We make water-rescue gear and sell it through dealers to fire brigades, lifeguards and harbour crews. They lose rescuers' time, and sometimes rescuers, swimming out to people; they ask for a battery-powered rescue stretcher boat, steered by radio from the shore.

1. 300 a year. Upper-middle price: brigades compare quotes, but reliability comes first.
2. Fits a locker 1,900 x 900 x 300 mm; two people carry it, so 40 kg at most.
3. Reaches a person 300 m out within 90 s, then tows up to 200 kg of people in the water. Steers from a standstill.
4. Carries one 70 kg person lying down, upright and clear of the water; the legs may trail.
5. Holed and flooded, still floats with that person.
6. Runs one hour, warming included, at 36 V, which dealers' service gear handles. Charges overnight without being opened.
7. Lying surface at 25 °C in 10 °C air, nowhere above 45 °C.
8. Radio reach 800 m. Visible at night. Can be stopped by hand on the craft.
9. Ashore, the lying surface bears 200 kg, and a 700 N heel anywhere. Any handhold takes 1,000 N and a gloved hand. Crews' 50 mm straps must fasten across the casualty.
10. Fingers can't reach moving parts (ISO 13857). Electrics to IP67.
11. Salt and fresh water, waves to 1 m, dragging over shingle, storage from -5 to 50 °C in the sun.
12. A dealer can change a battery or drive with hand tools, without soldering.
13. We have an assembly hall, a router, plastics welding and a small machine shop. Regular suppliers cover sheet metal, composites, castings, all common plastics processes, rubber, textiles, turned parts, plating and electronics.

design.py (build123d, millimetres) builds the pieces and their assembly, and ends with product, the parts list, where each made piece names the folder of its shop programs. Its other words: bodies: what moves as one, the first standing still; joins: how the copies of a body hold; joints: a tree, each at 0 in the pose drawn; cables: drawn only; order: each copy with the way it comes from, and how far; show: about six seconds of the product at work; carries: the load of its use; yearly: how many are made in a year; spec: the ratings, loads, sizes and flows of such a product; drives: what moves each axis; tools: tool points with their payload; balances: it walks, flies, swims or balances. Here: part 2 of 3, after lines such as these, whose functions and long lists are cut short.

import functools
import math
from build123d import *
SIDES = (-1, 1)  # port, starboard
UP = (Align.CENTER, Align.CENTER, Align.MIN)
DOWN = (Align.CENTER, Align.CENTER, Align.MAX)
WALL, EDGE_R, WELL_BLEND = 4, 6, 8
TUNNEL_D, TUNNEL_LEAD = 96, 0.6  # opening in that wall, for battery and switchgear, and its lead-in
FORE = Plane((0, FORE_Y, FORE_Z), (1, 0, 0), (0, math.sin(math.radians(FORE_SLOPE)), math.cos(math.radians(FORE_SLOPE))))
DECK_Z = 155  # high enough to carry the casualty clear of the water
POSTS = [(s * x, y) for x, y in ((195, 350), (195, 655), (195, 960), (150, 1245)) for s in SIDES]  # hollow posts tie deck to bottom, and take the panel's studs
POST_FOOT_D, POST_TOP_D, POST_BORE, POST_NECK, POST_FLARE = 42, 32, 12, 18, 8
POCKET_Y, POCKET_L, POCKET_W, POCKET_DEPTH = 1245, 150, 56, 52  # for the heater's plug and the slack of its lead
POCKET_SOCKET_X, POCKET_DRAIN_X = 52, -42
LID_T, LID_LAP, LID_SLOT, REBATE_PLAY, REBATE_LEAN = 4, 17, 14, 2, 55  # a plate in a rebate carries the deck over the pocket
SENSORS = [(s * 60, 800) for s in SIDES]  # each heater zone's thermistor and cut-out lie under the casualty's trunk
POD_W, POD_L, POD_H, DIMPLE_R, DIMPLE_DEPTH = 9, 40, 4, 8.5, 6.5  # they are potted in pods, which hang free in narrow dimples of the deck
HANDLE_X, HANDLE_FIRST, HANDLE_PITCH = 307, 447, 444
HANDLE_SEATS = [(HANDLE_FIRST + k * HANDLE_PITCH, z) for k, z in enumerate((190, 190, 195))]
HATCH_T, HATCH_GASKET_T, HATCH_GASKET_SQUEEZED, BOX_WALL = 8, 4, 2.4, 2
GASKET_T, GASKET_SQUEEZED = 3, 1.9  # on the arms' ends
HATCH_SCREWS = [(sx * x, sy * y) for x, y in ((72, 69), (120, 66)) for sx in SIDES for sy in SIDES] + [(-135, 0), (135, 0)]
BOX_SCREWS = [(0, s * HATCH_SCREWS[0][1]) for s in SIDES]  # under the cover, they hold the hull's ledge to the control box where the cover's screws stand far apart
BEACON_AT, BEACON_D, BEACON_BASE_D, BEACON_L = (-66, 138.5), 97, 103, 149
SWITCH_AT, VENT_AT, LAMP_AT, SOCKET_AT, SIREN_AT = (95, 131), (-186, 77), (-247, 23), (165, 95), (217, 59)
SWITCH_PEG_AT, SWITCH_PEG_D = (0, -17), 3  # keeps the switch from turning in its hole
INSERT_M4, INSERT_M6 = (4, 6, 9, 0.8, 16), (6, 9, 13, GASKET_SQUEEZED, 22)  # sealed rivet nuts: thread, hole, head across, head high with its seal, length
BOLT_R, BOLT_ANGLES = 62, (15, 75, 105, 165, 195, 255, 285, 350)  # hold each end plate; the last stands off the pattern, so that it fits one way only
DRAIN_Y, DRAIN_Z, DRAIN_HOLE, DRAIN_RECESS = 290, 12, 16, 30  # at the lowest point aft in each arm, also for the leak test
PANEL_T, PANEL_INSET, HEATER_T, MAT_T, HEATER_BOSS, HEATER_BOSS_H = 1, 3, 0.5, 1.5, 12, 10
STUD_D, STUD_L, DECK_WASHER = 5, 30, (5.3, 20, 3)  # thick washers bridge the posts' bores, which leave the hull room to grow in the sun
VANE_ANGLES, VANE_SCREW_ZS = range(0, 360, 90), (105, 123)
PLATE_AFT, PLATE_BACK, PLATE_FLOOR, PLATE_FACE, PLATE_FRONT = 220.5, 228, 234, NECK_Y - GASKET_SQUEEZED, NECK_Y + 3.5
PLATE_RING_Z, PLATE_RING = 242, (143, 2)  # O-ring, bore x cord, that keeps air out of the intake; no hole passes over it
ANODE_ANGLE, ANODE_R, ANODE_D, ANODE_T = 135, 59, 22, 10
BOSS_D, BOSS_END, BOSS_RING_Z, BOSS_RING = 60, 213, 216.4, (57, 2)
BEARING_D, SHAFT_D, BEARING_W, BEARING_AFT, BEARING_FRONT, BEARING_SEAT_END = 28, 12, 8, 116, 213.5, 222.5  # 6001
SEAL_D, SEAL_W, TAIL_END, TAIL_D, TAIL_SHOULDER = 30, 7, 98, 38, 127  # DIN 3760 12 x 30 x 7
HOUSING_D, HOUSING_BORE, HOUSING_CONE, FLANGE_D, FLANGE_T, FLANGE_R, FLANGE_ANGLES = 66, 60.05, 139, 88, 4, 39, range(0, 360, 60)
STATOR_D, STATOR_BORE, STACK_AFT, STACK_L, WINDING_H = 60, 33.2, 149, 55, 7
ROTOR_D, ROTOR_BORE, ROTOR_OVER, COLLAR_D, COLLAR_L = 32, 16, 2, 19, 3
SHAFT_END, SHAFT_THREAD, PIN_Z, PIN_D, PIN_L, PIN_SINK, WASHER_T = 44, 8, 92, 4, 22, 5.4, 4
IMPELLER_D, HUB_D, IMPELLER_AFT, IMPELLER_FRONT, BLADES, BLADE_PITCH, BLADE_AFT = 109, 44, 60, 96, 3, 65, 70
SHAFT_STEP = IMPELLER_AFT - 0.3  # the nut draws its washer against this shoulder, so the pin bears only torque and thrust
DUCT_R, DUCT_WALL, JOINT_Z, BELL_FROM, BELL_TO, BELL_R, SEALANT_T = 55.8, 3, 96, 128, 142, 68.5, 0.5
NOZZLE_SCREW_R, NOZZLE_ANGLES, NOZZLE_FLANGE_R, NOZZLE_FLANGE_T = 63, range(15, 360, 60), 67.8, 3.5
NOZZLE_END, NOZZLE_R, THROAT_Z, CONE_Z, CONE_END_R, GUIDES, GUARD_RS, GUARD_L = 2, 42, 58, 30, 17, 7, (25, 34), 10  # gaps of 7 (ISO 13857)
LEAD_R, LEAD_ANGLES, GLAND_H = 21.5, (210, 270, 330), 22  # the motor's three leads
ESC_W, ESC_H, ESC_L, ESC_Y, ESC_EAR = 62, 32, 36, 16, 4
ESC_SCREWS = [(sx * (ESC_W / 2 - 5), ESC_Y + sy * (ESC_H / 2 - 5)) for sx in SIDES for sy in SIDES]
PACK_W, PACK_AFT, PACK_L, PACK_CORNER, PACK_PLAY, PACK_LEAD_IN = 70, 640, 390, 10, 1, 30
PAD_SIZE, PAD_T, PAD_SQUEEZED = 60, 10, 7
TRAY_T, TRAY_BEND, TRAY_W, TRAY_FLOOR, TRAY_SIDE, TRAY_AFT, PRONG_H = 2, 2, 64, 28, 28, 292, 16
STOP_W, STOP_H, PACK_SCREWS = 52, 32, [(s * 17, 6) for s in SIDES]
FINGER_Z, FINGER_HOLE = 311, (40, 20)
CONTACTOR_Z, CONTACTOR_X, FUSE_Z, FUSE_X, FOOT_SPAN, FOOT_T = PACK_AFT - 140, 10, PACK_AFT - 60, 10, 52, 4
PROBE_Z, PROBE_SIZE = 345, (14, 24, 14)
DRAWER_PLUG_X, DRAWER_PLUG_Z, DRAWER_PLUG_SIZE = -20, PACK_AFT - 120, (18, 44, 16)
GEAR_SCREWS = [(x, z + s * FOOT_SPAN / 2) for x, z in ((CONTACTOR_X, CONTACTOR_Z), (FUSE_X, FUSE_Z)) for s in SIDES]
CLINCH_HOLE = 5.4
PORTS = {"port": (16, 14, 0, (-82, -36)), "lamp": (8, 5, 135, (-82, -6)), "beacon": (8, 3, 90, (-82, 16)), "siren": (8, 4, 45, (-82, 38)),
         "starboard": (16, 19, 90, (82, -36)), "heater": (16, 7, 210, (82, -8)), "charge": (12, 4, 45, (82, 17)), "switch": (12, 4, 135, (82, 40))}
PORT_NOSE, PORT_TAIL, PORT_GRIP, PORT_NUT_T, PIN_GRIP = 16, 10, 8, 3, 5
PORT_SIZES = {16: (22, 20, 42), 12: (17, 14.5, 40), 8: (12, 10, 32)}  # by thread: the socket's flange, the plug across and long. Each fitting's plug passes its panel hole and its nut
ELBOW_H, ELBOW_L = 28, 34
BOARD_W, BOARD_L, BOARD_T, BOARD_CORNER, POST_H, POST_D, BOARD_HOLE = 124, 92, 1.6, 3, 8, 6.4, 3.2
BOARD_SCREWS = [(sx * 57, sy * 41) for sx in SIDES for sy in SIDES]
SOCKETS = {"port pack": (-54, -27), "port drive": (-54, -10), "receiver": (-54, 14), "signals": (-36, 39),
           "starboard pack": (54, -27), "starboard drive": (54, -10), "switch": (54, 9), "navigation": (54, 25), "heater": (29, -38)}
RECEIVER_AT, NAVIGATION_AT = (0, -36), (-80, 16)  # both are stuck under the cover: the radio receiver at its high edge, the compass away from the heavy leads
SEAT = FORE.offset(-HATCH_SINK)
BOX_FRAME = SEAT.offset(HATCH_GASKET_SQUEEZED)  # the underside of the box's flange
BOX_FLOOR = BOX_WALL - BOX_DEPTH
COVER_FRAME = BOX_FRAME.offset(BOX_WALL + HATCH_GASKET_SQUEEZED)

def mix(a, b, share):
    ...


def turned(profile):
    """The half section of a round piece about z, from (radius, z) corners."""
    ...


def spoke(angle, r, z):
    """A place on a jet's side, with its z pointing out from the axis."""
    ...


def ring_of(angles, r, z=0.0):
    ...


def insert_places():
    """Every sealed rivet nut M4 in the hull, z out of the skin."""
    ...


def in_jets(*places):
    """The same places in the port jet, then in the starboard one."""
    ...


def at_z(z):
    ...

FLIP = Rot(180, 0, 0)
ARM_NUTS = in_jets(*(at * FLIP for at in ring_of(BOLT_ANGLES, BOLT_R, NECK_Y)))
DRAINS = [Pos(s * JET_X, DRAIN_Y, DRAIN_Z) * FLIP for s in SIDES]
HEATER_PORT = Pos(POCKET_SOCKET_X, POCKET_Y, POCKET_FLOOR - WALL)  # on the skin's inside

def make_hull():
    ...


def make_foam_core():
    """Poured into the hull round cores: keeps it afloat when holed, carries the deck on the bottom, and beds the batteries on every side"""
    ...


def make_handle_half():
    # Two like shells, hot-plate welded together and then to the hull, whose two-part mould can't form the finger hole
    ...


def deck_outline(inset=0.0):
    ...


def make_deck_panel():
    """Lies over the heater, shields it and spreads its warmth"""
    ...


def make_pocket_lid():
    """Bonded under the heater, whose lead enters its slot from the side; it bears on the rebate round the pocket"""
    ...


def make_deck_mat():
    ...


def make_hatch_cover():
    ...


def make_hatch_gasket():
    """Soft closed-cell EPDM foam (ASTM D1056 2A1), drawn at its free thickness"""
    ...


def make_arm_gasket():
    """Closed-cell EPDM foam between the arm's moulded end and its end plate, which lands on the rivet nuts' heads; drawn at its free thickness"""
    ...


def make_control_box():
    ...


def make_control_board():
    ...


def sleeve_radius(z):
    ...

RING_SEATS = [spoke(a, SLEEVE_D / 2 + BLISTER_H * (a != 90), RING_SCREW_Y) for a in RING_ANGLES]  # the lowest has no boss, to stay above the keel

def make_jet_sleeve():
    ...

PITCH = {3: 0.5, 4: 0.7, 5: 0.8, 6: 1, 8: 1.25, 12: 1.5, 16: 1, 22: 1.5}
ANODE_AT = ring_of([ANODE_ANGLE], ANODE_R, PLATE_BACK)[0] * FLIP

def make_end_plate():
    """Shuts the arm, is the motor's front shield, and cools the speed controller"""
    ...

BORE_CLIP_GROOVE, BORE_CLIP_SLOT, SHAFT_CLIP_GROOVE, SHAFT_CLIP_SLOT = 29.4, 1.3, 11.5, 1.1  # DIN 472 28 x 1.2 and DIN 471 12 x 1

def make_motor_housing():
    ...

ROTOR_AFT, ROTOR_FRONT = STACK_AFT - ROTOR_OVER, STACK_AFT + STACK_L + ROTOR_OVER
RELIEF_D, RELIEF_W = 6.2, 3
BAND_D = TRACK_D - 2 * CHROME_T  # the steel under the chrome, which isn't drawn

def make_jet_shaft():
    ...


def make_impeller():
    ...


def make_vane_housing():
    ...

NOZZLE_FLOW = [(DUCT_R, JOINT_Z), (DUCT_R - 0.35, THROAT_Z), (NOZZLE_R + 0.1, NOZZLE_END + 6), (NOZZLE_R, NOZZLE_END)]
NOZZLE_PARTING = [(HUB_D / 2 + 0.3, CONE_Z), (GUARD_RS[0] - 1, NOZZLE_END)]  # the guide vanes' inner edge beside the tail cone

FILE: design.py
def make_nozzle():
    """Shroud round the impeller, guide vanes, tail cone and finger guard"""
    with BuildPart() as guides:
        with BuildSketch(Plane.XY.offset(NOZZLE_END)):
            with PolarLocations(DUCT_R / 2 + 8, GUIDES, 90):
                Rectangle(DUCT_R - 8, 2.6)
        extrude(amount=THROAT_Z - 2 - NOZZLE_END, taper=0.55)
        revolve(turned([(HUB_D / 2 - 1, CONE_Z), *NOZZLE_PARTING, *((r + 1, z) for r, z in NOZZLE_FLOW[::-1]), (HUB_D / 2 - 1, JOINT_Z)]), Axis.Z, mode=Mode.INTERSECT)
    with BuildPart() as nozzle:
        flange = JOINT_Z - NOZZLE_FLANGE_T
        revolve(turned([*NOZZLE_FLOW, *((r + DUCT_WALL, z) for r, z in NOZZLE_FLOW[:0:-1]), (DUCT_R + DUCT_WALL, flange), (NOZZLE_FLANGE_R - 0.1, flange), (NOZZLE_FLANGE_R, JOINT_Z)]), Axis.Z)
        hub = [(CONE_END_R, NOZZLE_END), NOZZLE_PARTING[0], (HUB_D / 2, THROAT_Z)]  # hollow, for the impeller's nut
        revolve(turned([(0, NOZZLE_END), *hub, (HUB_D / 2 - 2.2, THROAT_Z), (HUB_D / 2 - 2.5, CONE_Z), (CONE_END_R - 2, NOZZLE_END + 2.5), (0, NOZZLE_END + 2.5)]), Axis.Z)
        for r in GUARD_RS:
            revolve(turned([(r - 1, NOZZLE_END), (r + 1, NOZZLE_END), (r + 0.8, NOZZLE_END + GUARD_L), (r - 0.8, NOZZLE_END + GUARD_L)]), Axis.Z)
        add(guides.part)
        with Locations(*ring_of(NOZZLE_ANGLES, NOZZLE_SCREW_R, JOINT_Z)):
            Hole(4.5 / 2, NOZZLE_FLANGE_T + 1)
    return nozzle.part


PACK_FRONT, TRAY_FRONT = PACK_AFT + PACK_L, PACK_AFT - TRAY_T - TRAY_BEND - 2
TRAY_TOP = TRAY_FLOOR - TRAY_SIDE
BEND_K = 0.38
BEND_ALLOWANCE = math.pi / 2 * (TRAY_BEND + BEND_K * TRAY_T)


def bent_leg(reach):
    """The section of a right-angle bend whose inside corner is the origin, with a leg out along x and a stub up y."""
    with BuildSketch() as leg:
        Polygon((-TRAY_T, -TRAY_T), (reach, -TRAY_T), (reach, 0), (0, 0), (0, TRAY_BEND + 2), (-TRAY_T, TRAY_BEND + 2), align=None)
        corners = leg.vertices().sort_by_distance((-TRAY_T, -TRAY_T, 0))
        fillet(corners[0], TRAY_BEND + TRAY_T)
        fillet(leg.vertices().sort_by_distance((0, 0, 0))[0], TRAY_BEND)
    return leg.sketch


def make_battery_tray():
    """Screwed to the battery's end: carries contactor and fuse, is the drawer's handle, and stands on the end plate by two prongs"""
    half, out, under = TRAY_W / 2, TRAY_W / 2 + TRAY_T, TRAY_FLOOR + TRAY_T
    with BuildPart() as tray:
        with BuildSketch(Plane.XY.offset(PLATE_FLOOR)) as channel:
            Polygon((-out, TRAY_TOP), (-half, TRAY_TOP), (-half, TRAY_FLOOR), (half, TRAY_FLOOR), (half, TRAY_TOP), (out, TRAY_TOP), (out, under), (-out, under), align=None)
            fillet(channel.vertices().group_by(Axis.Y)[-2], TRAY_BEND)
            fillet(channel.vertices().group_by(Axis.Y)[-1], TRAY_BEND + TRAY_T)
        extrude(amount=TRAY_FRONT - PLATE_FLOOR)
        with Locations((0, TRAY_TOP + PRONG_H, TRAY_AFT)):  # the prongs pass either side of the speed controller
            Box(TUNNEL_D, TRAY_SIDE, TRAY_AFT, align=(Align.CENTER, Align.MIN, Align.MAX), mode=Mode.SUBTRACT)
        with BuildSketch(Plane((0, TRAY_FLOOR, 0), (-1, 0, 0), (0, 1, 0))):
            with Locations((0, FINGER_Z)):
                SlotOverall(*FINGER_HOLE)
            with Locations(*((-x, z) for x, z in GEAR_SCREWS)):
                Circle(CLINCH_HOLE / 2)
        extrude(amount=TRAY_T, mode=Mode.SUBTRACT)
        with BuildSketch(Plane((0, TRAY_FLOOR, PACK_AFT - TRAY_T), (0, -1, 0), (1, 0, 0))):
            add(bent_leg(STOP_H))
        extrude(amount=STOP_W / 2, both=True)
        with Locations(*((x, y, PACK_AFT) for x, y in PACK_SCREWS)):
            Cylinder(4.5 / 2, 2 * TRAY_T + 1, mode=Mode.SUBTRACT)
    return tray.part


def make_pack_pad():
    """Closed-cell foam on the battery's nose, which holds the drawer against the end plate; drawn at its free thickness"""
    with BuildPart() as pad:
        with BuildSketch():
            RectangleRounded(PAD_SIZE, PAD_SIZE, PACK_CORNER)
        extrude(amount=PAD_T)
    return pad.part


# ---- Bought parts, modelled simply
def make_cap_screw(d, length):  # ISO 4762
    head, key = {3: (5.5, 2.5), 4: (7, 3), 6: (10, 5)}[d]
    with BuildPart() as screw:
        Cylinder(head / 2, d, align=UP)
        chamfer(screw.edges().group_by(Axis.Z)[-1], d / 10)
        Cylinder(d / 2, length, align=DOWN)
        chamfer(screw.edges().group_by(Axis.Z)[0], 0.12 * d)
        with BuildSketch(Plane.XY.offset(d)):
            RegularPolygon(key / 2, 6, major_radius=False)
        extrude(amount=-0.55 * d, mode=Mode.SUBTRACT)
    return screw.part


def make_button_screw(d, length):  # ISO 7380
    head, high, key = {4: (7.6, 2.2, 2.5), 5: (9.5, 2.75, 3)}[d]
    with BuildPart() as screw:
        with BuildSketch(Plane.XZ):
            with BuildLine():
                Polyline((0.2 * head, high), (0, high), (0, -length), (0.38 * d, -length), (d / 2, 0.12 * d - length), (d / 2, 0), (head / 2, 0), (head / 2, 0.15 * high))
                ThreePointArc((head / 2, 0.15 * high), (0.37 * head, 0.68 * high), (0.2 * head, high))
            make_face()
        revolve(axis=Axis.Z)
        with BuildSketch(Plane.XY.offset(high)):
            RegularPolygon(key / 2, 6, major_radius=False)
        extrude(amount=-0.6 * high, mode=Mode.SUBTRACT)
    return screw.part


def make_countersunk_screw(length):  # ISO 10642 M4
    with BuildPart() as screw:
        revolve(turned([(0, 0), (0, -length), (1.6, -length), (2, 0.4 - length), (2, -2.48), (4.48, 0)]), Axis.Z)
        with BuildSketch():
            RegularPolygon(1.25, 6, major_radius=False)
        extrude(amount=-1.76, mode=Mode.SUBTRACT)
    return screw.part


def make_clinch_stud():  # its flush head is pressed into the sheet, whose far face is z = 0
    with BuildPart() as stud:
        Cylinder(STUD_D / 2, STUD_L, align=UP)
        chamfer(stud.edges().group_by(Axis.Z)[-1], 0.6)
    return stud.part


def make_board_screw():  # thread-forming, 2.9 x 8
    with BuildPart() as screw:
        revolve(turned([(0, -8), (0.3, -8), (1.45, -5.7), (1.45, 0), (2.75, 0), (2.75, 1.4), (1.8, 2.4), (0, 2.4)]), Axis.Z)
        with Locations((0, 0, 2.4)):
            Box(3, 0.7, 2.4, mode=Mode.SUBTRACT)
            Box(0.7, 3, 2.4, mode=Mode.SUBTRACT)
    return screw.part


def make_ring(bore, outside, high):
    with BuildPart() as ring:
        Cylinder(outside / 2, high, align=UP)
        Hole(bore / 2)
    return ring.part


def make_nut(d, flats, high):
    with BuildPart() as nut:
        with BuildSketch():
            RegularPolygon(flats / 2, 6, major_radius=False)
            Circle(d / 2, mode=Mode.SUBTRACT)
        extrude(amount=high)
    return nut.part


def make_lock_nut(d):  # ISO 7040
    flats, body, high = {5: (8, 4.7, 6.2), 8: (13, 6.8, 9.2)}[d]
    with BuildPart() as nut:
        add(make_nut(d, flats, body))
        revolve(turned([(d / 2, body), (0.47 * flats, body), (0.4 * flats, high), (d / 2, high)]), Axis.Z)
    return nut.part


def make_o_ring(bore, cord):
    with BuildPart() as ring:
        Torus((bore + cord) / 2, cord / 2)
    return ring.part


def make_sealed_rivet_nut(d, hole, head, high, long):
    with BuildPart() as nut:
        revolve(turned([(0, -long), (hole / 2 - 0.4, -long), (hole / 2, 0.4 - long), (hole / 2, 0), (head / 2, 0), (head / 2, high),
                        (d / 2 + 0.25, high), (d / 2 + 0.25, -WALL - 1), (d / 2, -WALL - 1), (d / 2, 1 - long), (0, 1 - long)]), Axis.Z)
    return nut.part


DRAIN_THREAD, DRAIN_FLANGE = 12, 5


def make_drain_socket():  # ends flush with the skin's inside
    with BuildPart() as socket:
        revolve(turned([(DRAIN_THREAD / 2, -WALL), (DRAIN_HOLE / 2, -WALL), (DRAIN_HOLE / 2, 0), (13, 0), (13, 2), (10, DRAIN_FLANGE), (DRAIN_THREAD / 2, DRAIN_FLANGE)]), Axis.Z)
    return socket.part


def make_drain_plug():
    with BuildPart() as plug:
        revolve(turned([(0, -8), (5, -8), (DRAIN_THREAD / 2, -7), (DRAIN_THREAD / 2, 0), (9, 0), (9, 3.2), (8.2, 4), (0, 4)]), Axis.Z)
        with BuildSketch(Plane.XY.offset(4)):
            RegularPolygon(3, 6, major_radius=False)
        extrude(amount=-6, mode=Mode.SUBTRACT)
    return plug.part


def make_clinch_nut():
    with BuildPart() as nut:
        revolve(turned([(2, -0.9), (CLINCH_HOLE / 2, -0.9), (CLINCH_HOLE / 2, 0), (3.95, 0), (3.95, 2), (2, 2)]), Axis.Z)
    return nut.part


def make_cable_gland():
    with BuildPart() as gland:
        revolve(turned([(0, -8), (6, -8), (6, 5.5), (8.3, 5.5), (8.3, 16), (7.9, 17.2), (6, GLAND_H), (0, GLAND_H)]), Axis.Z)
        with BuildSketch():
            RegularPolygon(7.5, 6, major_radius=False)
        extrude(amount=3.5)
        Hole(5.2 / 2)
    return gland.part


def contacts(port, play):
    """A connector's pins and key, seen on its face."""
    thread, pins, key, _ = PORTS[port]
    outer, pin = pins if pins < 8 else round(2 * pins / 3), (0.8 if thread == 8 else 1) + play
    with BuildSketch() as face:
        with PolarLocations(thread / 2 - (2.4 if thread == 8 else 3.4), outer, key + 180 / outer):
            Circle(pin / 2)
        if pins > outer:
            with PolarLocations(thread / 7, pins - outer):
                Circle(pin / 2)
        with PolarLocations(thread / 2 - 1, 1, key):
            Rectangle(1 + play, 1 + play)
    return face.sketch


def make_loom_socket(port):  # fitted from inside, with its leads on it: flange and O-ring bear on z = 0, and the nut is outside
    thread = PORTS[port][0]
    r, flange = thread / 2, PORT_SIZES[thread][0] / 2
    with BuildPart() as socket:
        revolve(turned([(0, -PORT_TAIL), (r, -PORT_TAIL), (r, -2.5), (flange, -2.5), (flange, 0), (r, 0), (r, PORT_NOSE), (r - 1, PORT_NOSE), (r - 1, PORT_NOSE - PIN_GRIP), (0, PORT_NOSE - PIN_GRIP)]), Axis.Z)
        with BuildSketch(Plane.XY.offset(PORT_NOSE - PIN_GRIP)):
            add(contacts(port, 0))
        extrude(amount=PIN_GRIP - 1)
    return socket.part


def plug_end(port):
    return PORT_NOSE - PORT_GRIP + PORT_SIZES[PORTS[port][0]][2]


def make_loom_plug(port, angled=False):  # moulded onto its one cable; as it sits on its socket, held by its coupling ring
    thread = PORTS[port][0]
    bore, r, mouth, face = thread / 2, PORT_SIZES[thread][1] / 2, PORT_NOSE - PORT_GRIP, PORT_NOSE - PIN_GRIP + 0.2
    back = [(0.8 * r, ELBOW_H + 7), (0.6 * r, ELBOW_H + 9), (0, ELBOW_H + 9)] if angled else [(0.8 * r, plug_end(port) - 12), (0.6 * r, plug_end(port)), (0, plug_end(port))]
    with BuildPart() as plug:
        revolve(turned([(0, face), (bore - 1.1, face), (bore - 1.1, PORT_NOSE), (bore, PORT_NOSE), (bore, mouth), (r, mouth), (r, mouth + 12), (0.8 * r, mouth + 12), *back]), Axis.Z)
        with BuildSketch(Plane.XY.offset(face)):
            add(contacts(port, 0.2))
        extrude(amount=PIN_GRIP - 1, mode=Mode.SUBTRACT)
        if angled:
            with Locations(spoke(180, 0, ELBOW_H)):
                Cone(6.5, 5, ELBOW_L, align=UP)
    return plug.part


def make_drive_pin():  # ISO 2338
    with BuildPart() as pin:
        Cylinder(PIN_D / 2, PIN_L, align=UP)
        chamfer(pin.edges().filter_by(GeomType.CIRCLE), 0.4)
    return pin.part


def make_shaft_circlip():
    with BuildPart() as clip:
        with BuildSketch():
            with Locations((0, 0.36)):
                Circle(7.2)
            with Locations((0, -3.45)):
                Rectangle(10.1, 9, align=(Align.CENTER, Align.MAX))
            Circle(9.05, mode=Mode.INTERSECT)
            Circle(SHAFT_CLIP_GROOVE / 2, mode=Mode.SUBTRACT)
            Rectangle(3.3, 12, align=(Align.CENTER, Align.MAX), mode=Mode.SUBTRACT)
            with Locations((-3.35, -6.55), (3.35, -6.55)):
                Circle(0.85, mode=Mode.SUBTRACT)
        extrude(amount=1)
    return clip.part


def make_bore_circlip():
    with BuildPart() as clip:
        with BuildSketch():
            Circle(BORE_CLIP_GROOVE / 2)
            with Locations((0, -0.58)):
                Circle(12.4, mode=Mode.SUBTRACT)
            with Locations((-4.7, -10.9), (4.7, -10.9)):
                Circle(2)
                Circle(1, mode=Mode.SUBTRACT)
            Rectangle(5.4, 20, align=(Align.CENTER, Align.MAX), mode=Mode.SUBTRACT)
        extrude(amount=1.2)
    return clip.part


def make_shaft_seal():
    r, out = BAND_D / 2, SEAL_D / 2
    with BuildPart() as seal:  # open side and sprung lip toward the water; the room between lips and seals is packed with marine grease
        revolve(turned([(out - 0.5, 0), (out, 0.7), (out, SEAL_W - 0.7), (out - 0.5, SEAL_W), (r + 0.5, SEAL_W), (r, SEAL_W - 0.4), (r + 1.4, 5), (r, 2), (r + 1.6, 0.4), (r + 2.5, 0.8),
                        (r + 2.8, 2.4), (r + 2.2, 5), (out - 2, 5), (out - 2, 0)]), Axis.Z)
    return seal.part


def make_stator_stack():
    with BuildPart() as stack:
        add(make_ring(STATOR_BORE, STATOR_D, STACK_L))
        with PolarLocations(STATOR_BORE / 2, 12):
            Box(2.4, 1.6, STACK_L, align=UP, mode=Mode.SUBTRACT)
    return stack.part


def make_stator_windings():
    with BuildPart() as windings:
        with Locations((0, 0, -WINDING_H), (0, 0, STACK_L)):
            add(make_ring(STATOR_BORE + 3, STATOR_D - 5, WINDING_H))
        ends = windings.edges().filter_by(GeomType.CIRCLE).group_by(Axis.Z)
        fillet(ends[0] + ends[-1], 2.5)
        with PolarLocations(STATOR_BORE / 2 + 1, 12):  # the slots' wedges
            Box(0.4, 1.5, STACK_L, align=UP)
        with Locations((0, 0, -1), (0, 0, STACK_L)):
            add(make_ring(STATOR_BORE + 1, STATOR_BORE + 4, 1))
    return windings.part


def make_motor_rotor():
    with BuildPart() as rotor:
        add(make_ring(ROTOR_BORE, ROTOR_D, ROTOR_FRONT - ROTOR_AFT))
        with PolarLocations(ROTOR_D / 2, 8):
            Box(2, 0.6, ROTOR_FRONT - ROTOR_AFT, align=UP, mode=Mode.SUBTRACT)
    return rotor.part


def make_speed_controller():
    with BuildPart() as esc:
        with BuildSketch(Plane.XY.offset(PLATE_FLOOR)):
            with Locations((0, ESC_Y)):
                RectangleRounded(ESC_W, ESC_H, 3)
        extrude(amount=ESC_L)
        with Locations(*((x + math.copysign(2, x), y + math.copysign(2, y - ESC_Y), PLATE_FLOOR + ESC_EAR) for x, y in ESC_SCREWS)):
            Box(12, 12, ESC_L, align=UP, mode=Mode.SUBTRACT)
        with Locations(*((x, y, PLATE_FLOOR) for x, y in ESC_SCREWS)):
            Hole(3.4 / 2)
        with Locations(*((x, y, PLATE_FLOOR + ESC_L) for x, y in ESC_TERMINALS.values())):
            Cylinder(3.5, 3, align=UP)
        clamp_z = PLATE_FLOOR + ESC_L - 6  # the heavy leads' clamping screws are reached from the sides, clear of the end plate's rim
        with Locations(*((s * ESC_W / 2, ESC_Y, clamp_z) for s in SIDES)):
            Cylinder(2, 4, rotation=(0, 90, 0), mode=Mode.SUBTRACT)
        with Locations(*((ESC_TERMINALS[a][0], ESC_Y + ESC_H / 2, clamp_z) for a in LEAD_ANGLES)):
            Cylinder(2, 4, rotation=(90, 0, 0), mode=Mode.SUBTRACT)
    return esc.part


ESC_TERMINALS = {"plus": (25, ESC_Y), "minus": (-25, ESC_Y), "signal": (-9, 6), 210: (-13, 22), 270: (0, 22), 330: (13, 22)}
CONTACTOR_H, FUSE_H, STUD_H, STUD_Z = 50, 22, 8, 11


def make_switchgear(wide, high):
    """A contactor or a fuse in its holder: a case on a foot, with two studs on top under rubber boots. It stands on y = 0, toward -y."""
    with BuildPart() as unit:
        with BuildSketch(Plane.XZ):
            RectangleRounded(wide, FOOT_SPAN + 12, 4)
            with GridLocations(0, FOOT_SPAN, 1, 2):
                Circle(4.5 / 2, mode=Mode.SUBTRACT)
        extrude(amount=FOOT_T)
        with BuildSketch(Plane.XZ):
            RectangleRounded(wide, 38, 5)
        extrude(amount=high)
        with BuildSketch(Plane.XZ.offset(high)):
            with GridLocations(0, 2 * STUD_Z, 1, 2):
                RegularPolygon(4, 6, major_radius=False)
        extrude(amount=STUD_H)
    return unit.part


def make_battery_pack():
    with BuildPart() as pack:
        with BuildSketch(Plane.XY.offset(PACK_AFT)):
            RectangleRounded(PACK_W, PACK_W, PACK_CORNER)
        extrude(amount=PACK_L)
        chamfer(pack.faces().filter_by(Plane.XY).edges(), 2)
        with Locations((14, -18, PACK_AFT)):  # keyed XT90 socket with its plug
            Box(22, 11, 18, align=DOWN)
        with Locations((-17, -22, PACK_AFT)):  # keyed sockets for the service and charging leads
            Box(22, 12, 10, align=DOWN)
        with Locations(*((x, y, PACK_AFT) for x, y in PACK_SCREWS)):  # blind inserts M4
            Cylinder(2, 10, align=UP, mode=Mode.SUBTRACT)
    return pack.part


def make_deck_heater():
    with BuildPart() as heater:
        extrude(deck_outline(PANEL_INSET), HEATER_T)
        with Locations(*POSTS):
            Hole(POST_BORE / 2)
        with BuildSketch():  # each zone's thermistor and cut-out
            with Locations(*SENSORS):
                SlotOverall(POD_L, POD_W, rotation=90)
        extrude(amount=-POD_H)
        with Locations((POCKET_DRAIN_X, POCKET_Y)):  # the potted root of its lead
            Cylinder(HEATER_BOSS / 2, HEATER_BOSS_H, align=DOWN)
    return heater.part


def make_module(wide, long, high):
    with BuildPart() as module:
        with BuildSketch():
            RectangleRounded(wide, long, 3)
        extrude(amount=high)
        chamfer(module.faces().sort_by(Axis.Z)[-1].edges(), 1)
    return module.part


BEACON_RIM, BARREL_L, BEACON_SCREW_ANGLES = 14, 16, (85, 205, 325)


def make_beacon_base():
    with BuildPart() as base:
        revolve(turned([(4, -BARREL_L), (11, -BARREL_L), (11, 0), (BEACON_BASE_D / 2, 0), (BEACON_BASE_D / 2, BEACON_RIM - 2), (BEACON_BASE_D / 2 - 2, BEACON_RIM), (BEACON_D / 2, BEACON_RIM),
                        (BEACON_D / 2, 4), (4, 4)]), Axis.Z)
        with Locations(*(spoke(a, BEACON_BASE_D / 2 - 0.5, BEACON_RIM / 2) for a in BEACON_SCREW_ANGLES)):  # heads of the screws that hold the lens
            Cone(3.5, 2.5, 2.5, align=UP)
            with Locations(at_z(2.5)):
                Box(8, 1, 2, mode=Mode.SUBTRACT)
    return base.part


def make_beacon_lens():
    r = BEACON_D / 2
    with BuildPart() as lens:
        with BuildSketch(Plane.XZ):
            with BuildLine():
                Polyline((r - 2, BEACON_L - r), (r - 2, 4), (r, 4), (r, BEACON_L - r))
                RadiusArc((r, BEACON_L - r), (0, BEACON_L), -r)
                Line((0, BEACON_L), (0, BEACON_L - 2))
                RadiusArc((0, BEACON_L - 2), (r - 2, BEACON_L - r), r - 2)
            make_face()
        revolve(axis=Axis.Z)
    return lens.part


def make_beacon_lamp():
    r, spring = BEACON_D / 2 - 5, BEACON_L - BEACON_D / 2
    with BuildPart() as lamp:  # a column of LEDs on its driver, under a ribbed red diffuser
        with BuildSketch(Plane.XZ):
            with BuildLine():
                Polyline((r - 2.5, spring), (r - 2.5, 8), (0, 8), (0, 4), (r, 4), *((r - 1.5 * (k % 2), BEACON_RIM + 6 * k) for k in range(15)), (r, spring))
                RadiusArc((r, spring), (0, spring + r), -r)
                Line((0, spring + r), (0, spring + r - 2.5))
                RadiusArc((0, spring + r - 2.5), (r - 2.5, spring), r - 2.5)
            make_face()
        revolve(axis=Axis.Z)
        with BuildSketch(Plane.XY.offset(8)):
            RegularPolygon(12, 6, major_radius=False)
        extrude(amount=90)
        for z in (46, 68, 90):
            with Locations(*(spoke(a, 12, z) for a in range(30, 360, 60))):
                Cylinder(3, 3, align=UP)
    return lamp.part


SWITCH_RIM, SWITCH_DEPTH = 6, 38


def make_switch_body():
    with BuildPart() as body:
        revolve(turned([(0, -SWITCH_DEPTH), (10, -SWITCH_DEPTH), (10, -BARREL_L), (11, -BARREL_L), (11, 0), (22, 0), (22, 2), (19, SWITCH_RIM), (5.05, SWITCH_RIM), (5.05, -6), (0, -6)]), Axis.Z)
        with Locations(SWITCH_PEG_AT):
            Cylinder(SWITCH_PEG_D / 2, 3, align=DOWN)
    return body.part


def make_switch_knob():
    with BuildPart() as knob:
        revolve(turned([(0, -6), (5, -6), (5, SWITCH_RIM + 0.2), (16, SWITCH_RIM + 0.2), (15, SWITCH_RIM + 6), (0, SWITCH_RIM + 7)]), Axis.Z)
        with BuildSketch(Plane.XY.offset(SWITCH_RIM + 2)):
            SlotOverall(30, 10, rotation=90)
        extrude(amount=15, taper=4)
        fillet(knob.faces().sort_by(Axis.Z)[-1].edges(), 1.5)
    return knob.part


def make_panel_fitting(thread, head, high, deep):
    """Vent, lamp, charging socket or siren: a low round head on a threaded barrel."""
    with BuildPart() as fitting:
        Cylinder(head / 2, high, align=UP)
        fillet(fitting.edges().group_by(Axis.Z)[-1], 0.6 * high)
        Cylinder(thread / 2, deep, align=DOWN)
        with Locations((0, 0, high)):  # the rim round its face
            Torus(head / 2 - 0.6 * high - 1.2, 0.5, mode=Mode.SUBTRACT)
    return fitting.part


FITTING_DEPTH = 24


def on_fore(at, z=0.0):
    return FORE.location * Pos(*at, z)


def under_fore(at):
    return on_fore(at, -WALL) * FLIP


BOARD_AT = BOX_FRAME.location * at_z(BOX_FLOOR + POST_H)
PANEL_TOP, POST_LEDGE = DECK_Z + HEATER_T + PANEL_T, DECK_Z - POST_NECK
BOX_PORTS = {port: BOX_FRAME.location * Pos(*at, BOX_FLOOR) * FLIP for port, (_, _, _, at) in PORTS.items()}  # on the floor's inside
PORT_NUTS = {thread: [BOX_PORTS[port] * at_z(BOX_WALL) for port in PORTS if PORTS[port][0] == thread] for thread in PORT_SIZES}
GASKET_BULGE, HATCH_GASKET_BULGE = (GASKET_T - GASKET_SQUEEZED) / 2, (HATCH_GASKET_T - HATCH_GASKET_SQUEEZED) / 2
ON_TRAY, UNDER_TRAY = Rot(90, 0, 0), Rot(-90, 0, 0)

if __name__ == "__main__":
    rivet_nut, arm_nut, gland, gasket, arm_gasket = make_sealed_rivet_nut(*INSERT_M4), make_sealed_rivet_nut(*INSERT_M6), make_cable_gland(), make_hatch_gasket(), make_arm_gasket()
    handle_half, clinch, bearing_in, bearing_out = make_handle_half(), make_clinch_nut(), make_ring(SHAFT_D, 17.1, BEARING_W), make_ring(17.7, BEARING_D, BEARING_W)
    sleeve, plate, housing, shaft, impeller = make_jet_sleeve(), make_end_plate(), make_motor_housing(), make_jet_shaft(), make_impeller()
    vanes, nozzle, tray, pad, pack, anode = make_vane_housing(), make_nozzle(), make_battery_tray(), make_pack_pad(), make_battery_pack(), make_ring(4.5, ANODE_D, ANODE_T)
    stack, windings, rotor, seal, esc = make_stator_stack(), make_stator_windings(), make_motor_rotor(), make_shaft_seal(), make_speed_controller()
    contactor, fuse, pin, washer, lock_nut = make_switchgear(38, CONTACTOR_H), make_switchgear(24, FUSE_H), make_drive_pin(), make_ring(8.4, 21, WASHER_T), make_lock_nut(8)
    plate_ring, boss_ring, shaft_clip, bore_clip = make_o_ring(*PLATE_RING), make_o_ring(*BOSS_RING), make_shaft_circlip(), make_bore_circlip()
    m3x10, m4x10, m4x16, plate_bolt, ring_screw, vane_screw = make_cap_screw(3, 10), make_cap_screw(4, 10), make_cap_screw(4, 16), make_cap_screw(6, 35), make_button_screw(5, 12), make_button_screw(4, 10)
    hatch_screw, board_screw, stud, deck_washer, deck_nut = make_countersunk_screw(25), make_board_screw(), make_clinch_stud(), make_ring(*DECK_WASHER), make_lock_nut(STUD_D)
    nut_16, nut_22, drain_socket, drain_plug = make_nut(16, 19, PORT_NUT_T), make_nut(22, 27, 4), make_drain_socket(), make_drain_plug()
    nut_8, nut_12, heater_socket = make_nut(8, 11, PORT_NUT_T), make_nut(12, 15, PORT_NUT_T), make_loom_socket("heater")
    drawer_plug, probe, box_screw = make_module(*DRAWER_PLUG_SIZE), make_module(*PROBE_SIZE), make_button_screw(4, 16)
    assembly = Compound(children=[
        make_hull(),  # Hull-1
        make_foam_core(),  # Foam core-1
        *[Pos(s * HANDLE_X, y, z) * Rot(0, 0, turn) * handle_half for s in SIDES for y, z in HANDLE_SEATS for turn in (0, 180)],  # Handle half

        *[at * rivet_nut for at in insert_places()],  # Rivet nut
        *[at * arm_nut for at in ARM_NUTS],  # Arm nut
        *[at * drain_socket for at in DRAINS],  # Drain socket
        *[at * at_z(DRAIN_FLANGE) * drain_plug for at in DRAINS],  # Drain plug
        at_z(DECK_Z + HEATER_T) * make_deck_panel(),  # Deck panel-1
        *[Pos(x, y, PANEL_TOP) * FLIP * stud for x, y in POSTS],  # Deck stud
        *[Pos(x, y, POST_LEDGE) * FLIP * deck_washer for x, y in POSTS],  # Deck washer
        *[Pos(x, y, POST_LEDGE - DECK_WASHER[2]) * FLIP * deck_nut for x, y in POSTS],  # Deck nut
        at_z(DECK_Z) * make_deck_heater(),  # Deck heater-1
        Pos(0, POCKET_Y, DECK_Z - LID_T) * make_pocket_lid(),  # Pocket lid-1
        at_z(PANEL_TOP) * make_deck_mat(),  # Deck mat-1
        *[SEAT.location * at_z(z - HATCH_GASKET_BULGE) * gasket for z in (0, HATCH_GASKET_SQUEEZED + BOX_WALL)],  # Hatch gasket
        BOX_FRAME.location * make_control_box(),  # Control box-1
        *[BOX_FRAME.location * Pos(x, y, BOX_WALL) * box_screw for x, y in BOX_SCREWS],  # Box screw
        BOX_PORTS["port"] * make_loom_socket("port"),  # Loom socket-1
        BOX_PORTS["port"] * make_loom_plug("port"),  # Loom plug-1
        BOX_PORTS["starboard"] * make_loom_socket("starboard"),  # Starboard loom socket-1
        BOX_PORTS["starboard"] * make_loom_plug("starboard"),  # Starboard loom plug-1
        BOX_PORTS["switch"] * make_loom_socket("switch"),  # Switch socket-1
        BOX_PORTS["switch"] * make_loom_plug("switch"),  # Switch plug-1
        BOX_PORTS["charge"] * make_loom_socket("charge"),  # Charge lead socket-1
        BOX_PORTS["charge"] * make_loom_plug("charge"),  # Charge lead plug-1
        BOX_PORTS["beacon"] * make_loom_socket("beacon"),  # Beacon socket-1
        BOX_PORTS["beacon"] * make_loom_plug("beacon"),  # Beacon plug-1
        BOX_PORTS["siren"] * make_loom_socket("siren"),  # Siren socket-1
        BOX_PORTS["siren"] * make_loom_plug("siren"),  # Siren plug-1
        BOX_PORTS["lamp"] * make_loom_socket("lamp"),  # Lamp socket-1
        BOX_PORTS["lamp"] * make_loom_plug("lamp"),  # Lamp plug-1
        *[at * heater_socket for at in (BOX_PORTS["heater"], HEATER_PORT)],  # Heater socket
        BOX_PORTS["heater"] * make_loom_plug("heater"),  # Heater lead plug-1
        HEATER_PORT * make_loom_plug("heater", angled=True),  # Heater plug-1
        *[at * nut_12 for at in PORT_NUTS[12]],  # Socket nut M12
        *[at * nut_8 for at in PORT_NUTS[8]],  # Socket nut M8
        BOARD_AT * make_control_board(),  # Control board-1
        *[BOARD_AT * Pos(x, y, BOARD_T) * board_screw for x, y in BOARD_SCREWS],  # Board screw
        COVER_FRAME.location * Pos(RECEIVER_AT) * FLIP * make_module(46, 26, 12),  # Radio receiver-1
        COVER_FRAME.location * Pos(NAVIGATION_AT) * FLIP * make_module(30, 30, 12),  # Navigation module-1
        COVER_FRAME.location * make_hatch_cover(),  # Hatch cover-1
        *[COVER_FRAME.location * Pos(x, y, HATCH_T) * hatch_screw for x, y in HATCH_SCREWS],  # Hatch screw
        on_fore(BEACON_AT) * make_beacon_base(),  # Beacon base-1
        on_fore(BEACON_AT) * make_beacon_lens(),  # Beacon lens-1
        on_fore(BEACON_AT) * make_beacon_lamp(),  # Beacon lamp-1
        on_fore(SWITCH_AT) * make_switch_body(),  # Main switch-1
        on_fore(SWITCH_AT) * make_switch_knob(),  # Switch knob-1
        on_fore(VENT_AT) * make_panel_fitting(12, 21, 4, 12),  # Vent-1
        on_fore(LAMP_AT) * make_panel_fitting(16, 20, 3, FITTING_DEPTH),  # Battery lamp-1
        on_fore(SOCKET_AT) * make_panel_fitting(16, 22, 4.5, FITTING_DEPTH),  # Charging socket-1
        on_fore(SIREN_AT) * make_panel_fitting(16, 23, 4, FITTING_DEPTH),  # Siren-1
        *[under_fore(at) * nut_22 for at in (BEACON_AT, SWITCH_AT)],  # Panel nut M22
        *[at * nut_16 for at in (*map(under_fore, (LAMP_AT, SOCKET_AT, SIREN_AT)), HEATER_PORT * at_z(WALL), *PORT_NUTS[16])],  # Panel nut M16
        under_fore(VENT_AT) * make_nut(12, 17, 4),  # Panel nut M12-1
        *[at * gland for at in in_jets(*ring_of(LEAD_ANGLES, LEAD_R, PLATE_FLOOR))],  # Cable gland
        *[at * sleeve for at in in_jets(Pos())],  # Jet sleeve
        *[at * ring_screw for at in in_jets(*RING_SEATS)],  # Sleeve screw
        *[at * vane_screw for at in in_jets(*(spoke(a, sleeve_radius(z + 2), z) for a in VANE_ANGLES for z in VANE_SCREW_ZS))],  # Vane screw
        *[at * vanes for at in in_jets(Pos())],  # Vane housing
        *[at * nozzle for at in in_jets(Pos())],  # Nozzle
        *[at * FLIP * m4x10 for at in in_jets(*ring_of(NOZZLE_ANGLES, NOZZLE_SCREW_R, JOINT_Z - NOZZLE_FLANGE_T))],  # Nozzle screw
        *[at * plate for at in in_jets(Pos())],  # End plate
        *[at * arm_gasket for at in in_jets(at_z(PLATE_FACE - GASKET_BULGE))],  # Arm gasket
        *[at * FLIP * plate_bolt for at in in_jets(*ring_of(BOLT_ANGLES, BOLT_R, PLATE_BACK))],  # Plate bolt
        *[at * anode for at in in_jets(ANODE_AT)],  # Anode
        *[at * m4x16 for at in in_jets(ANODE_AT * at_z(ANODE_T))],  # Anode screw
        *[at * plate_ring for at in in_jets(at_z(PLATE_RING_Z))],  # Sleeve O-ring
        *[at * boss_ring for at in in_jets(at_z(BOSS_RING_Z))],  # Motor O-ring
        *[at * housing for at in in_jets(Pos())],  # Motor housing
        *[at * FLIP * m4x10 for at in in_jets(*ring_of(FLANGE_ANGLES, FLANGE_R, PLATE_AFT - FLANGE_T))],  # Motor screw
        *[at * stack for at in in_jets(at_z(STACK_AFT))],  # Motor stator
        *[at * windings for at in in_jets(at_z(STACK_AFT))],  # Motor windings
        *[at * rotor for at in in_jets(at_z(ROTOR_AFT))],  # Motor rotor
        *[at * shaft for at in in_jets(Pos())],  # Jet shaft
        *[at * bearing_in for at in in_jets(at_z(BEARING_AFT), at_z(BEARING_FRONT))],  # Bearing inner ring
        *[at * bearing_out for at in in_jets(at_z(BEARING_AFT), at_z(BEARING_FRONT))],  # Bearing outer ring
        *[at * shaft_clip for at in in_jets(at_z(BEARING_AFT - 1))],  # Shaft circlip
        *[at * bore_clip for at in in_jets(at_z(BEARING_AFT - 1.2))],  # Bore circlip
        *[at * seal for at in in_jets(at_z(TAIL_END + SEAL_W), at_z(TAIL_END))],  # Shaft seal
        *[at * pin for at in in_jets(spoke(0, -PIN_L / 2, PIN_Z))],  # Drive pin
        *[at * impeller for at in in_jets(Pos())],  # Impeller
        *[at * washer for at in in_jets(at_z(SHAFT_STEP) * FLIP)],  # Impeller washer
        *[at * lock_nut for at in in_jets(at_z(SHAFT_STEP - WASHER_T) * FLIP)],  # Impeller nut
        *[at * esc for at in in_jets(Pos())],  # Speed controller
        *[at * m3x10 for at in in_jets(*(Pos(x, y, PLATE_FLOOR + ESC_EAR) for x, y in ESC_SCREWS))],  # Controller screw
        *[at * tray for at in in_jets(Pos())],  # Battery tray
        *[at * clinch for at in in_jets(*(Pos(x, TRAY_FLOOR + TRAY_T, z) * UNDER_TRAY for x, z in GEAR_SCREWS))],  # Clinch nut
        *[at * contactor for at in in_jets(Pos(CONTACTOR_X, TRAY_FLOOR, CONTACTOR_Z))],  # Contactor
        *[at * fuse for at in in_jets(Pos(FUSE_X, TRAY_FLOOR, FUSE_Z))],  # Fuse holder
        *[at * m4x10 for at in in_jets(*(Pos(x, TRAY_FLOOR - FOOT_T, z) * ON_TRAY for x, z in GEAR_SCREWS))],  # Switchgear screw
        *[at * drawer_plug for at in in_jets(Pos(DRAWER_PLUG_X, TRAY_FLOOR, DRAWER_PLUG_Z) * ON_TRAY)],  # Drawer plug
        *[at * probe for at in in_jets(Pos(0, TRAY_FLOOR + TRAY_T, PROBE_Z) * UNDER_TRAY)],  # Water sensor
        *[at * pack for at in in_jets(Pos())],  # Battery pack
        *[at * FLIP * m4x10 for at in in_jets(*(Pos(x, y, PACK_AFT - TRAY_T) for x, y in PACK_SCREWS))],  # Pack screw
        *[at * pad for at in in_jets(at_z(PACK_FRONT - (PAD_T - PAD_SQUEEZED) / 2))],  # Pack pad
    ])


def made(name, material, finish):
    return {name: {"folder": name.lower().replace(" ", "_"), "material": material, "finish": finish}}


def standard(name, size, finish="stainless steel"):
    return {name: {"bought": size, "material": "stainless steel 316", "finish": finish}}


def bought(name, what, material, finish, grams, *threads, pitch=None):
    """threads: (male, diameter, from z, to z)"""
    listed = [{"male": male, "d": d, "pitch": pitch or PITCH[d], "from": [0, 0, a], "to": [0, 0, b]} for male, d, a, b in threads]
    return {name: {"bought": what, "material": material, "finish": finish, "grams": grams, **({"threads": listed} if listed else {})}}


def rating(port):
    thread, pins, _, _ = PORTS[port]
    return f"M{thread} coding {CODINGS[port][0]}, {pins} pins, {CODINGS[port][1]}, IP68"


def bought_socket(name, port):
    thread = PORTS[port][0]
    return bought(name, f"rear-mount panel socket with O-ring and potted leads, {rating(port)}", "PA6", "black plastic", {16: 9, 12: 6, 8: 3}[thread], (True, thread, 0, PORT_NOSE), pitch=1)


def bought_plug(name, port, form="straight"):
    thread = PORTS[port][0]
    return bought(name, f"moulded plug with coupling ring and sleeved contacts, {form}, {rating(port)}", "PA6", "black plastic", {16: 14, 12: 9, 8: 4}[thread],
                  (False, thread, PORT_NOSE - PORT_GRIP, PORT_NOSE), pitch=1)


# M8 to IEC 61076-2-104, M12 power to IEC 61076-2-111; in the arms' M16 plugs each heavy core takes two pins
CODINGS = {"port": ("A", "60 V 3 A"), "starboard": ("B", "60 V 3 A"), "heater": ("C", "60 V 5 A"), "switch": ("L", "63 V 16 A"), "charge": ("T", "63 V 12 A"),
           "beacon": ("A", "60 V 3 A"), "siren": ("A", "30 V 3 A"), "lamp": ("B", "30 V 3 A")}
ORANGE, BLACK = "#ff5a28 plastic", "#202226 plastic"
BEACON = "warning beacon 12 V 4 W, red LEDs, IP67, on an M22 stud, with gasket"
SWITCH = "sealed rotary main switch 22 mm with gasket and locating peg, two poles, off-on with detents, 48 V 10 A, IP67"
MOTOR = "frameless brushless motor 60 x 55, sensorless, 36 V, 2 N m, 3.5 N m peak, 5000 rpm"
FOAM_GRAMS = 3370  # 105 litres
pieces = {
    **made("Hull", "HDPE", ORANGE), **made("Handle half", "HDPE", ORANGE),
    **made("Deck panel", "aluminium 5052-H32", "black anodised aluminium"), **made("Pocket lid", "aluminium 5052-H32", "black anodised aluminium"),
    **made("Deck mat", "rubber EPDM", "#16171a rubber"), **made("Hatch cover", "ASA", "#dc4226 plastic"),
    **made("Hatch gasket", "foam", "black foam"), **made("Arm gasket", "foam", "black foam"), **made("Control box", "PC-ABS V0", "light grey plastic"), **made("Control board", "FR4", "green"),
    **made("Jet sleeve", "PBT-GF30", "#26282d plastic"), **made("Nozzle", "PBT-GF30", BLACK), **made("Vane housing", "aluminium A356", "black paint"),
    **made("Impeller", "aluminium A356", "dark grey paint"), **made("End plate", "aluminium 6061-T6", "anodised aluminium"),
    **made("Motor housing", "aluminium 6061-T6", "anodised aluminium"), **made("Jet shaft", "stainless steel 316", "stainless steel"),
    **made("Battery tray", "aluminium 5052-H32", "aluminium"), **made("Pack pad", "foam", "black foam"),
    **standard("Deck stud", "STUD M5x30"), **standard("Deck nut", "ISO7040 M5"), **standard("Hatch screw", "ISO10642 M4x25", "dark stainless steel"), **standard("Board screw", "TAPPING 2.9x8"),
    **standard("Sleeve screw", "ISO7380 M5x12"), **standard("Vane screw", "ISO7380 M4x10"), **standard("Nozzle screw", "ISO4762 M4x10"), **standard("Motor screw", "ISO4762 M4x10"),
    **standard("Controller screw", "ISO4762 M3x10"), **standard("Switchgear screw", "ISO4762 M4x10"), **standard("Pack screw", "ISO4762 M4x10"), **standard("Clinch nut", "CLINCH M4"),
    **standard("Plate bolt", "ISO4762 M6x35"), **standard("Anode screw", "ISO4762 M4x16"), **standard("Drive pin", "ISO2338 4x22"), **standard("Impeller nut", "ISO7040 M8"),
    **standard("Box screw", "ISO7380 M4x16"),
    "Bearing inner ring": {"bought": "BEARING 6001", "material": "stainless steel 420"}, "Bearing outer ring": {"bought": "BEARING 6001", "material": "stainless steel 420"},
    "Sleeve O-ring": {"bought": "ORING 143x2", "material": "rubber NBR"}, "Motor O-ring": {"bought": "ORING 57x2", "material": "rubber NBR"},
    **bought("Foam core", "two-part polyurethane resin, poured, rising to a rigid closed-cell buoyancy foam of 32 kg/m3", "polyurethane resin", "#e8d9a0 plastic", FOAM_GRAMS),
    **bought("Rivet nut", "closed-end knurled rivet nut M4, flat head with seal, sheet 3-5, stainless", "stainless steel 316", "dark stainless steel", 2, (False, 4, -WALL - 1, 1 - INSERT_M4[4])),
    **bought("Arm nut", "closed-end knurled rivet nut M6, flat head with seal, sheet 3-5, stainless", "stainless steel 316", "stainless steel", 7, (False, 6, -WALL - 1, 1 - INSERT_M6[4])),
    **bought("Drain socket", "spin-weld fitting M12 x 1.5, flush, polyethylene", "HDPE", BLACK, 2, (False, DRAIN_THREAD, -WALL, DRAIN_FLANGE)),
    **bought("Drain plug", "screw plug M12 x 1.5 with its sealing ring, hexagon socket, nylon", "PA6", "black plastic", 2, (True, DRAIN_THREAD, 0, -8)),
    **bought("Deck washer", "thick washer 5.3 x 20 x 3", "stainless steel 316", "stainless steel", 7),
    **bought("Anode", "button anode 22 x 10, hole 4.5, zinc", "zinc", "zinc", 26),
    **bought("Impeller washer", "heavy washer DIN 7349 8.4 x 21 x 4", "stainless steel 316", "stainless steel", 9),
    **bought("Shaft circlip", "shaft circlip DIN 471 12 x 1, groove 11.5 x 1.1", "stainless spring steel 301", "stainless steel", 0.5),
    **bought("Bore circlip", "bore circlip DIN 472 28 x 1.2, groove 29.4 x 1.3", "stainless spring steel 301", "stainless steel", 1.8),
    **bought("Shaft seal", "rotary shaft seal 12 x 30 x 7, type AS with dirt lip, FKM, stainless spring", "rubber FKM", "black rubber", 7),
    **bought("Cable gland", "cable gland M12 x 1.5 with sealing ring, nylon, IP68", "PA6", "light grey plastic", 4, (True, 12, 0, -8)),
    **bought_socket("Loom socket", "port"), **bought_plug("Loom plug", "port"), **bought_socket("Starboard loom socket", "starboard"), **bought_plug("Starboard loom plug", "starboard"),
    **bought_socket("Heater socket", "heater"), **bought_plug("Heater lead plug", "heater"), **bought_plug("Heater plug", "heater", "angled"),
    **bought_socket("Switch socket", "switch"), **bought_plug("Switch plug", "switch"), **bought_socket("Charge lead socket", "charge"), **bought_plug("Charge lead plug", "charge"),
    **bought_socket("Beacon socket", "beacon"), **bought_plug("Beacon plug", "beacon"), **bought_socket("Siren socket", "siren"), **bought_plug("Siren plug", "siren"),
    **bought_socket("Lamp socket", "lamp"), **bought_plug("Lamp plug", "lamp"),
    **bought("Socket nut M12", "panel locknut M12 x 1, brass", "brass", "nickel", 2, (False, 12, 0, PORT_NUT_T), pitch=1),
    **bought("Socket nut M8", "panel locknut M8 x 1, brass", "brass", "nickel", 1.4, (False, 8, 0, PORT_NUT_T), pitch=1),
    **bought("Drawer plug", "keyed in-line plug and socket with latch, 10 pins, 60 V 7 A, IP67, the socket with single-wire seals on a self-adhesive mount", "PA6", "grey plastic", 16),
    **bought("Water sensor", "bilge water sensor, two stainless electrodes, 5 V, self-adhesive", "ABS", "white plastic", 6),
    **bought("Panel nut M12", "panel locknut M12 x 1.5, nylon", "PA6", "light grey plastic", 1, (False, 12, 0, 4)),
    **bought("Panel nut M16", "panel locknut M16 x 1, brass", "brass", "nickel", 2.5, (False, 16, 0, PORT_NUT_T)),
    **bought("Panel nut M22", "panel locknut M22 x 1.5, nylon", "PA6", "grey plastic", 2, (False, 22, 0, 4)),
    **bought("Beacon base", BEACON, "PC", "#8c1218 plastic", 60, (True, 22, 0, -BARREL_L)), **bought("Beacon lens", BEACON, "PC", "clear #a8121a", 105), **bought("Beacon lamp", BEACON, "PC", "#a3141a plastic", 110),
    **bought("Main switch", SWITCH, "PA6", "black plastic", 35, (True, 22, 0, -BARREL_L)), **bought("Switch knob", SWITCH, "PA6", "black plastic", 10),
    **bought("Vent", "membrane vent M12 x 1.5 with O-ring, IP68", "PA6", "black plastic", 3, (True, 12, 0, -12)),
    **bought("Battery lamp", "panel indicator lamp 16 mm with O-ring, LED 12 V 0.2 W, red, IP67", "PC", "#e8301c plastic", 10, (True, 16, 0, -16)),
    **bought("Charging socket", "keyed charging socket 16 mm, 4 pins in two separate pairs, 42 V 10 A, IP68, with sealing cap", "PA6", "black plastic", 12, (True, 16, 0, -16)),
    **bought("Siren", "panel siren 16 mm with O-ring, 12 V 0.6 W, 100 dB, IP67", "PA6", "black plastic", 12, (True, 16, 0, -16)),
    **bought("Deck heater", "sealed self-limiting (PTC) heater film 36 V 200 W at 25 C, a tenth of that at 43 C, in two zones, each with its thermistor and 45 C thermal cut-out",
             "PET", "#b87333 plastic", 220),
    **bought("Radio receiver", "long-range radio receiver 2.4 GHz (LoRa, -117 dBm) with antenna, 5 V 0.25 W", "ABS", "black plastic", 14),
    **bought("Navigation module", "satellite receiver with antenna, compass and gyroscope, 5 V 0.25 W", "ABS", "white plastic", 16),
    **bought("Motor stator", MOTOR, "laminated silicon steel", "steel", 650), **bought("Motor windings", MOTOR, "copper, potted", "copper", 150),
    **bought("Motor rotor", MOTOR, "steel ring with neodymium magnets", "nickel", 265),
    **bought("Speed controller", "potted reversing brushless speed controller 36 V 80 A, opto-coupled input, timed current limit, screw clamps for its five heavy leads, latched socket for the signal lead", "aluminium", "blue anodised aluminium", 130),
    **bought("Contactor", "sealed DC contactor 48 V 100 A, coil 12 V 2 W", "PA6", "black plastic", 120),
    **bought("Fuse holder", "MIDI fuse 58 V 80 A in its holder", "PA6", "red plastic", 35),
    **bought("Battery pack", "hard-case lithium-polymer battery pack 36 V 18 Ah, 80 A, sealed, with protection board, thermistor, service outlet fused at 5 A, and charge inlet fused at 7.5 A behind a blocking diode",
             "lithium cells in an ABS case", "blue plastic", 3400),
}
pieces["Jet shaft"]["threads"] = [{"male": True, "d": SHAFT_THREAD, "pitch": PITCH[SHAFT_THREAD], "from": [0, 0, SHAFT_END], "to": [0, 0, SHAFT_STEP - RELIEF_W]}]
pieces["Battery pack"]["threads"] = [{"male": False, "d": 4, "pitch": PITCH[4], "from": [x, y, PACK_AFT], "to": [x, y, PACK_AFT + 10]} for x, y in PACK_SCREWS]
# All machine screws are bought with a nylon locking patch, which a standard's name can't say
# Under water, stainless goes into aluminium on barrier paste (screws, studs, the impeller's bore and pin); only the anode's screw goes in dry, for contact


def copies(name, side, count=1):
    """The copies of a piece in jet 0 (port) or 1 (starboard)."""
    return [f"{name}-{side * count + k + 1}" for k in range(count)]


def every(name, count):
    return copies(name, 0, count)


def step(names, way, travel):
    return {"put": names, "from": [round(v, 5) for v in way], "travel": travel}


def out_of(place):
    return tuple(Plane(place).z_dir)


def lead(d, finish, points):
    """A cable through points, heading at each the way its neighbours lie."""
    points = [Vector(p) for p in points]
    legs = [(b - a).normalized() for a, b in zip(points, points[1:])]
    ways = [legs[0], *((a + b).normalized() for a, b in zip(legs, legs[1:])), legs[-1]]
    return {"d": d, "finish": finish, "through": [["hull", [round(v, 2) for v in p], [round(v, 3) for v in w]] for p, w in zip(points, ways)]}


def within(frame, *points):
    return [tuple(frame.from_local_coords(p)) for p in points]


def quarter(start, heading, way, r):
    """Out of a terminal along heading, and round a bend of radius r toward way."""
    start, heading, way = Vector(start), Vector(heading).normalized(), Vector(way).normalized()
    return [start, *(start + heading * (1 + r * math.sin(t)) + way * r * (1 - math.cos(t)) for t in map(math.radians, (0, 30, 60, 90)))]


def u_turn(start, end, way, reach=None):
    """From start over to end, bulging toward way: half a circle, unless it may reach only so far."""
    bulge = Vector(way) * (reach or math.dist(start, end) / 2)
    return [Vector(mix(start, end, (1 - math.cos(t)) / 2)) + bulge * math.sin(t) for t in map(math.radians, range(0, 181, 30))]


def coil(x, y, r, first, turns, z0, z1):
    """Slack, wound about z from the angle first."""
    steps = round(8 * turns)
    return [(x + r * math.cos(math.radians(first + 45 * k)), y + r * math.sin(math.radians(first + 45 * k)), z0 + (z1 - z0) * k / steps) for k in range(steps + 1)]


def from_fitting(at, deep, way):
    """Out of a foredeck fitting's back, and round toward way."""
    return within(FORE, *quarter((*at, -deep), BELOW, way, 20))


def from_box(port, way, r):
    """Out of a plug under the control box, and round toward way."""
    return within(BOX_FRAME, *quarter((*PORTS[port][3], BOX_FLOOR - plug_end(port)), BELOW, way, r))


def tail(port, dx=0, dy=0):
    """The back of a socket, in the control box."""
    return Vector(*PORTS[port][3], BOX_FLOOR + PORT_TAIL) + (dx, dy, 0)


def on_board(socket, dx=0):
    return Vector(*SOCKETS[socket], BOX_FLOOR + POST_H + BOARD_T) + (dx, 0, 0)


def in_box(start, end, lift=9):
    """From one place in the control box, up and over, and down into another."""
    way, lift = Vector(end.X - start.X, end.Y - start.Y), Vector(0, 0, lift)
    r = min(way.length / 2 - 2, 14)
    return within(BOX_FRAME, start, *quarter(start + lift, ABOVE, way, r), *quarter(end + lift, ABOVE, -way, r)[::-1], end)


AHEAD, ASTERN, ABOVE, BELOW, SKYWARD = (0, 1, 0), (0, -1, 0), (0, 0, 1), (0, 0, -1), tuple(FORE.z_dir)
bodies, joins, joints, drives, cables, order = {"hull": []}, [], [], [], [], [{"put": ["Hull-1"]}]
handles, inserts, arm_nuts = [copies("Handle half", k, 2) for k in range(2 * len(HANDLE_SEATS))], every("Rivet nut", len(insert_places())), every("Arm nut", len(ARM_NUTS))
joins += [[*pair, "weld"] for one, other in handles for pair in ((one, other), ("Hull-1", one), ("Hull-1", other))]  # hot-plate butt welds
joins += [[name, "Hull-1", "weld"] for name in every("Drain socket", 2)]  # spin-welded
joins += [[name, "Hull-1", "crimp"] for name in (*inserts, *arm_nuts)]  # a rivet nut is set by bulging it behind the wall, and the bulge isn't drawn
joins += [["Radio receiver-1", "Hatch cover-1", "glue"], ["Navigation module-1", "Hatch cover-1", "glue"]]  # they are stuck on with foam tape, which isn't drawn
joins += [["Deck heater-1", "Deck panel-1", "glue"], ["Deck mat-1", "Deck panel-1", "glue"], ["Pocket lid-1", "Deck heater-1", "glue"]]  # waterproof adhesive film
joins += [[name, "Deck panel-1", "press"] for name in every("Deck stud", len(POSTS))]
for k, (one, other) in enumerate(handles, 1):
    order += [{"group": f"handle {k}", "steps": [{"put": [one]}, step([other], (-1, 0, 0), 25)]}, step([f"@handle {k}"], ABOVE, 30)]
# The foam rises with the hull stood on its stern. Waxed cores form the drawers' tunnels and come out astern; hoses and a block form the other ways and come out by the hatch
order += [step(arm_nuts, ASTERN, 30), step(every("Drain socket", 2), BELOW, 20), {"put": ["Foam core-1"], "in_place": "poured"},
          *(step([name], out_of(at), 25) for name, at in zip(inserts, insert_places())), step(every("Drain plug", 2), BELOW, 20)]
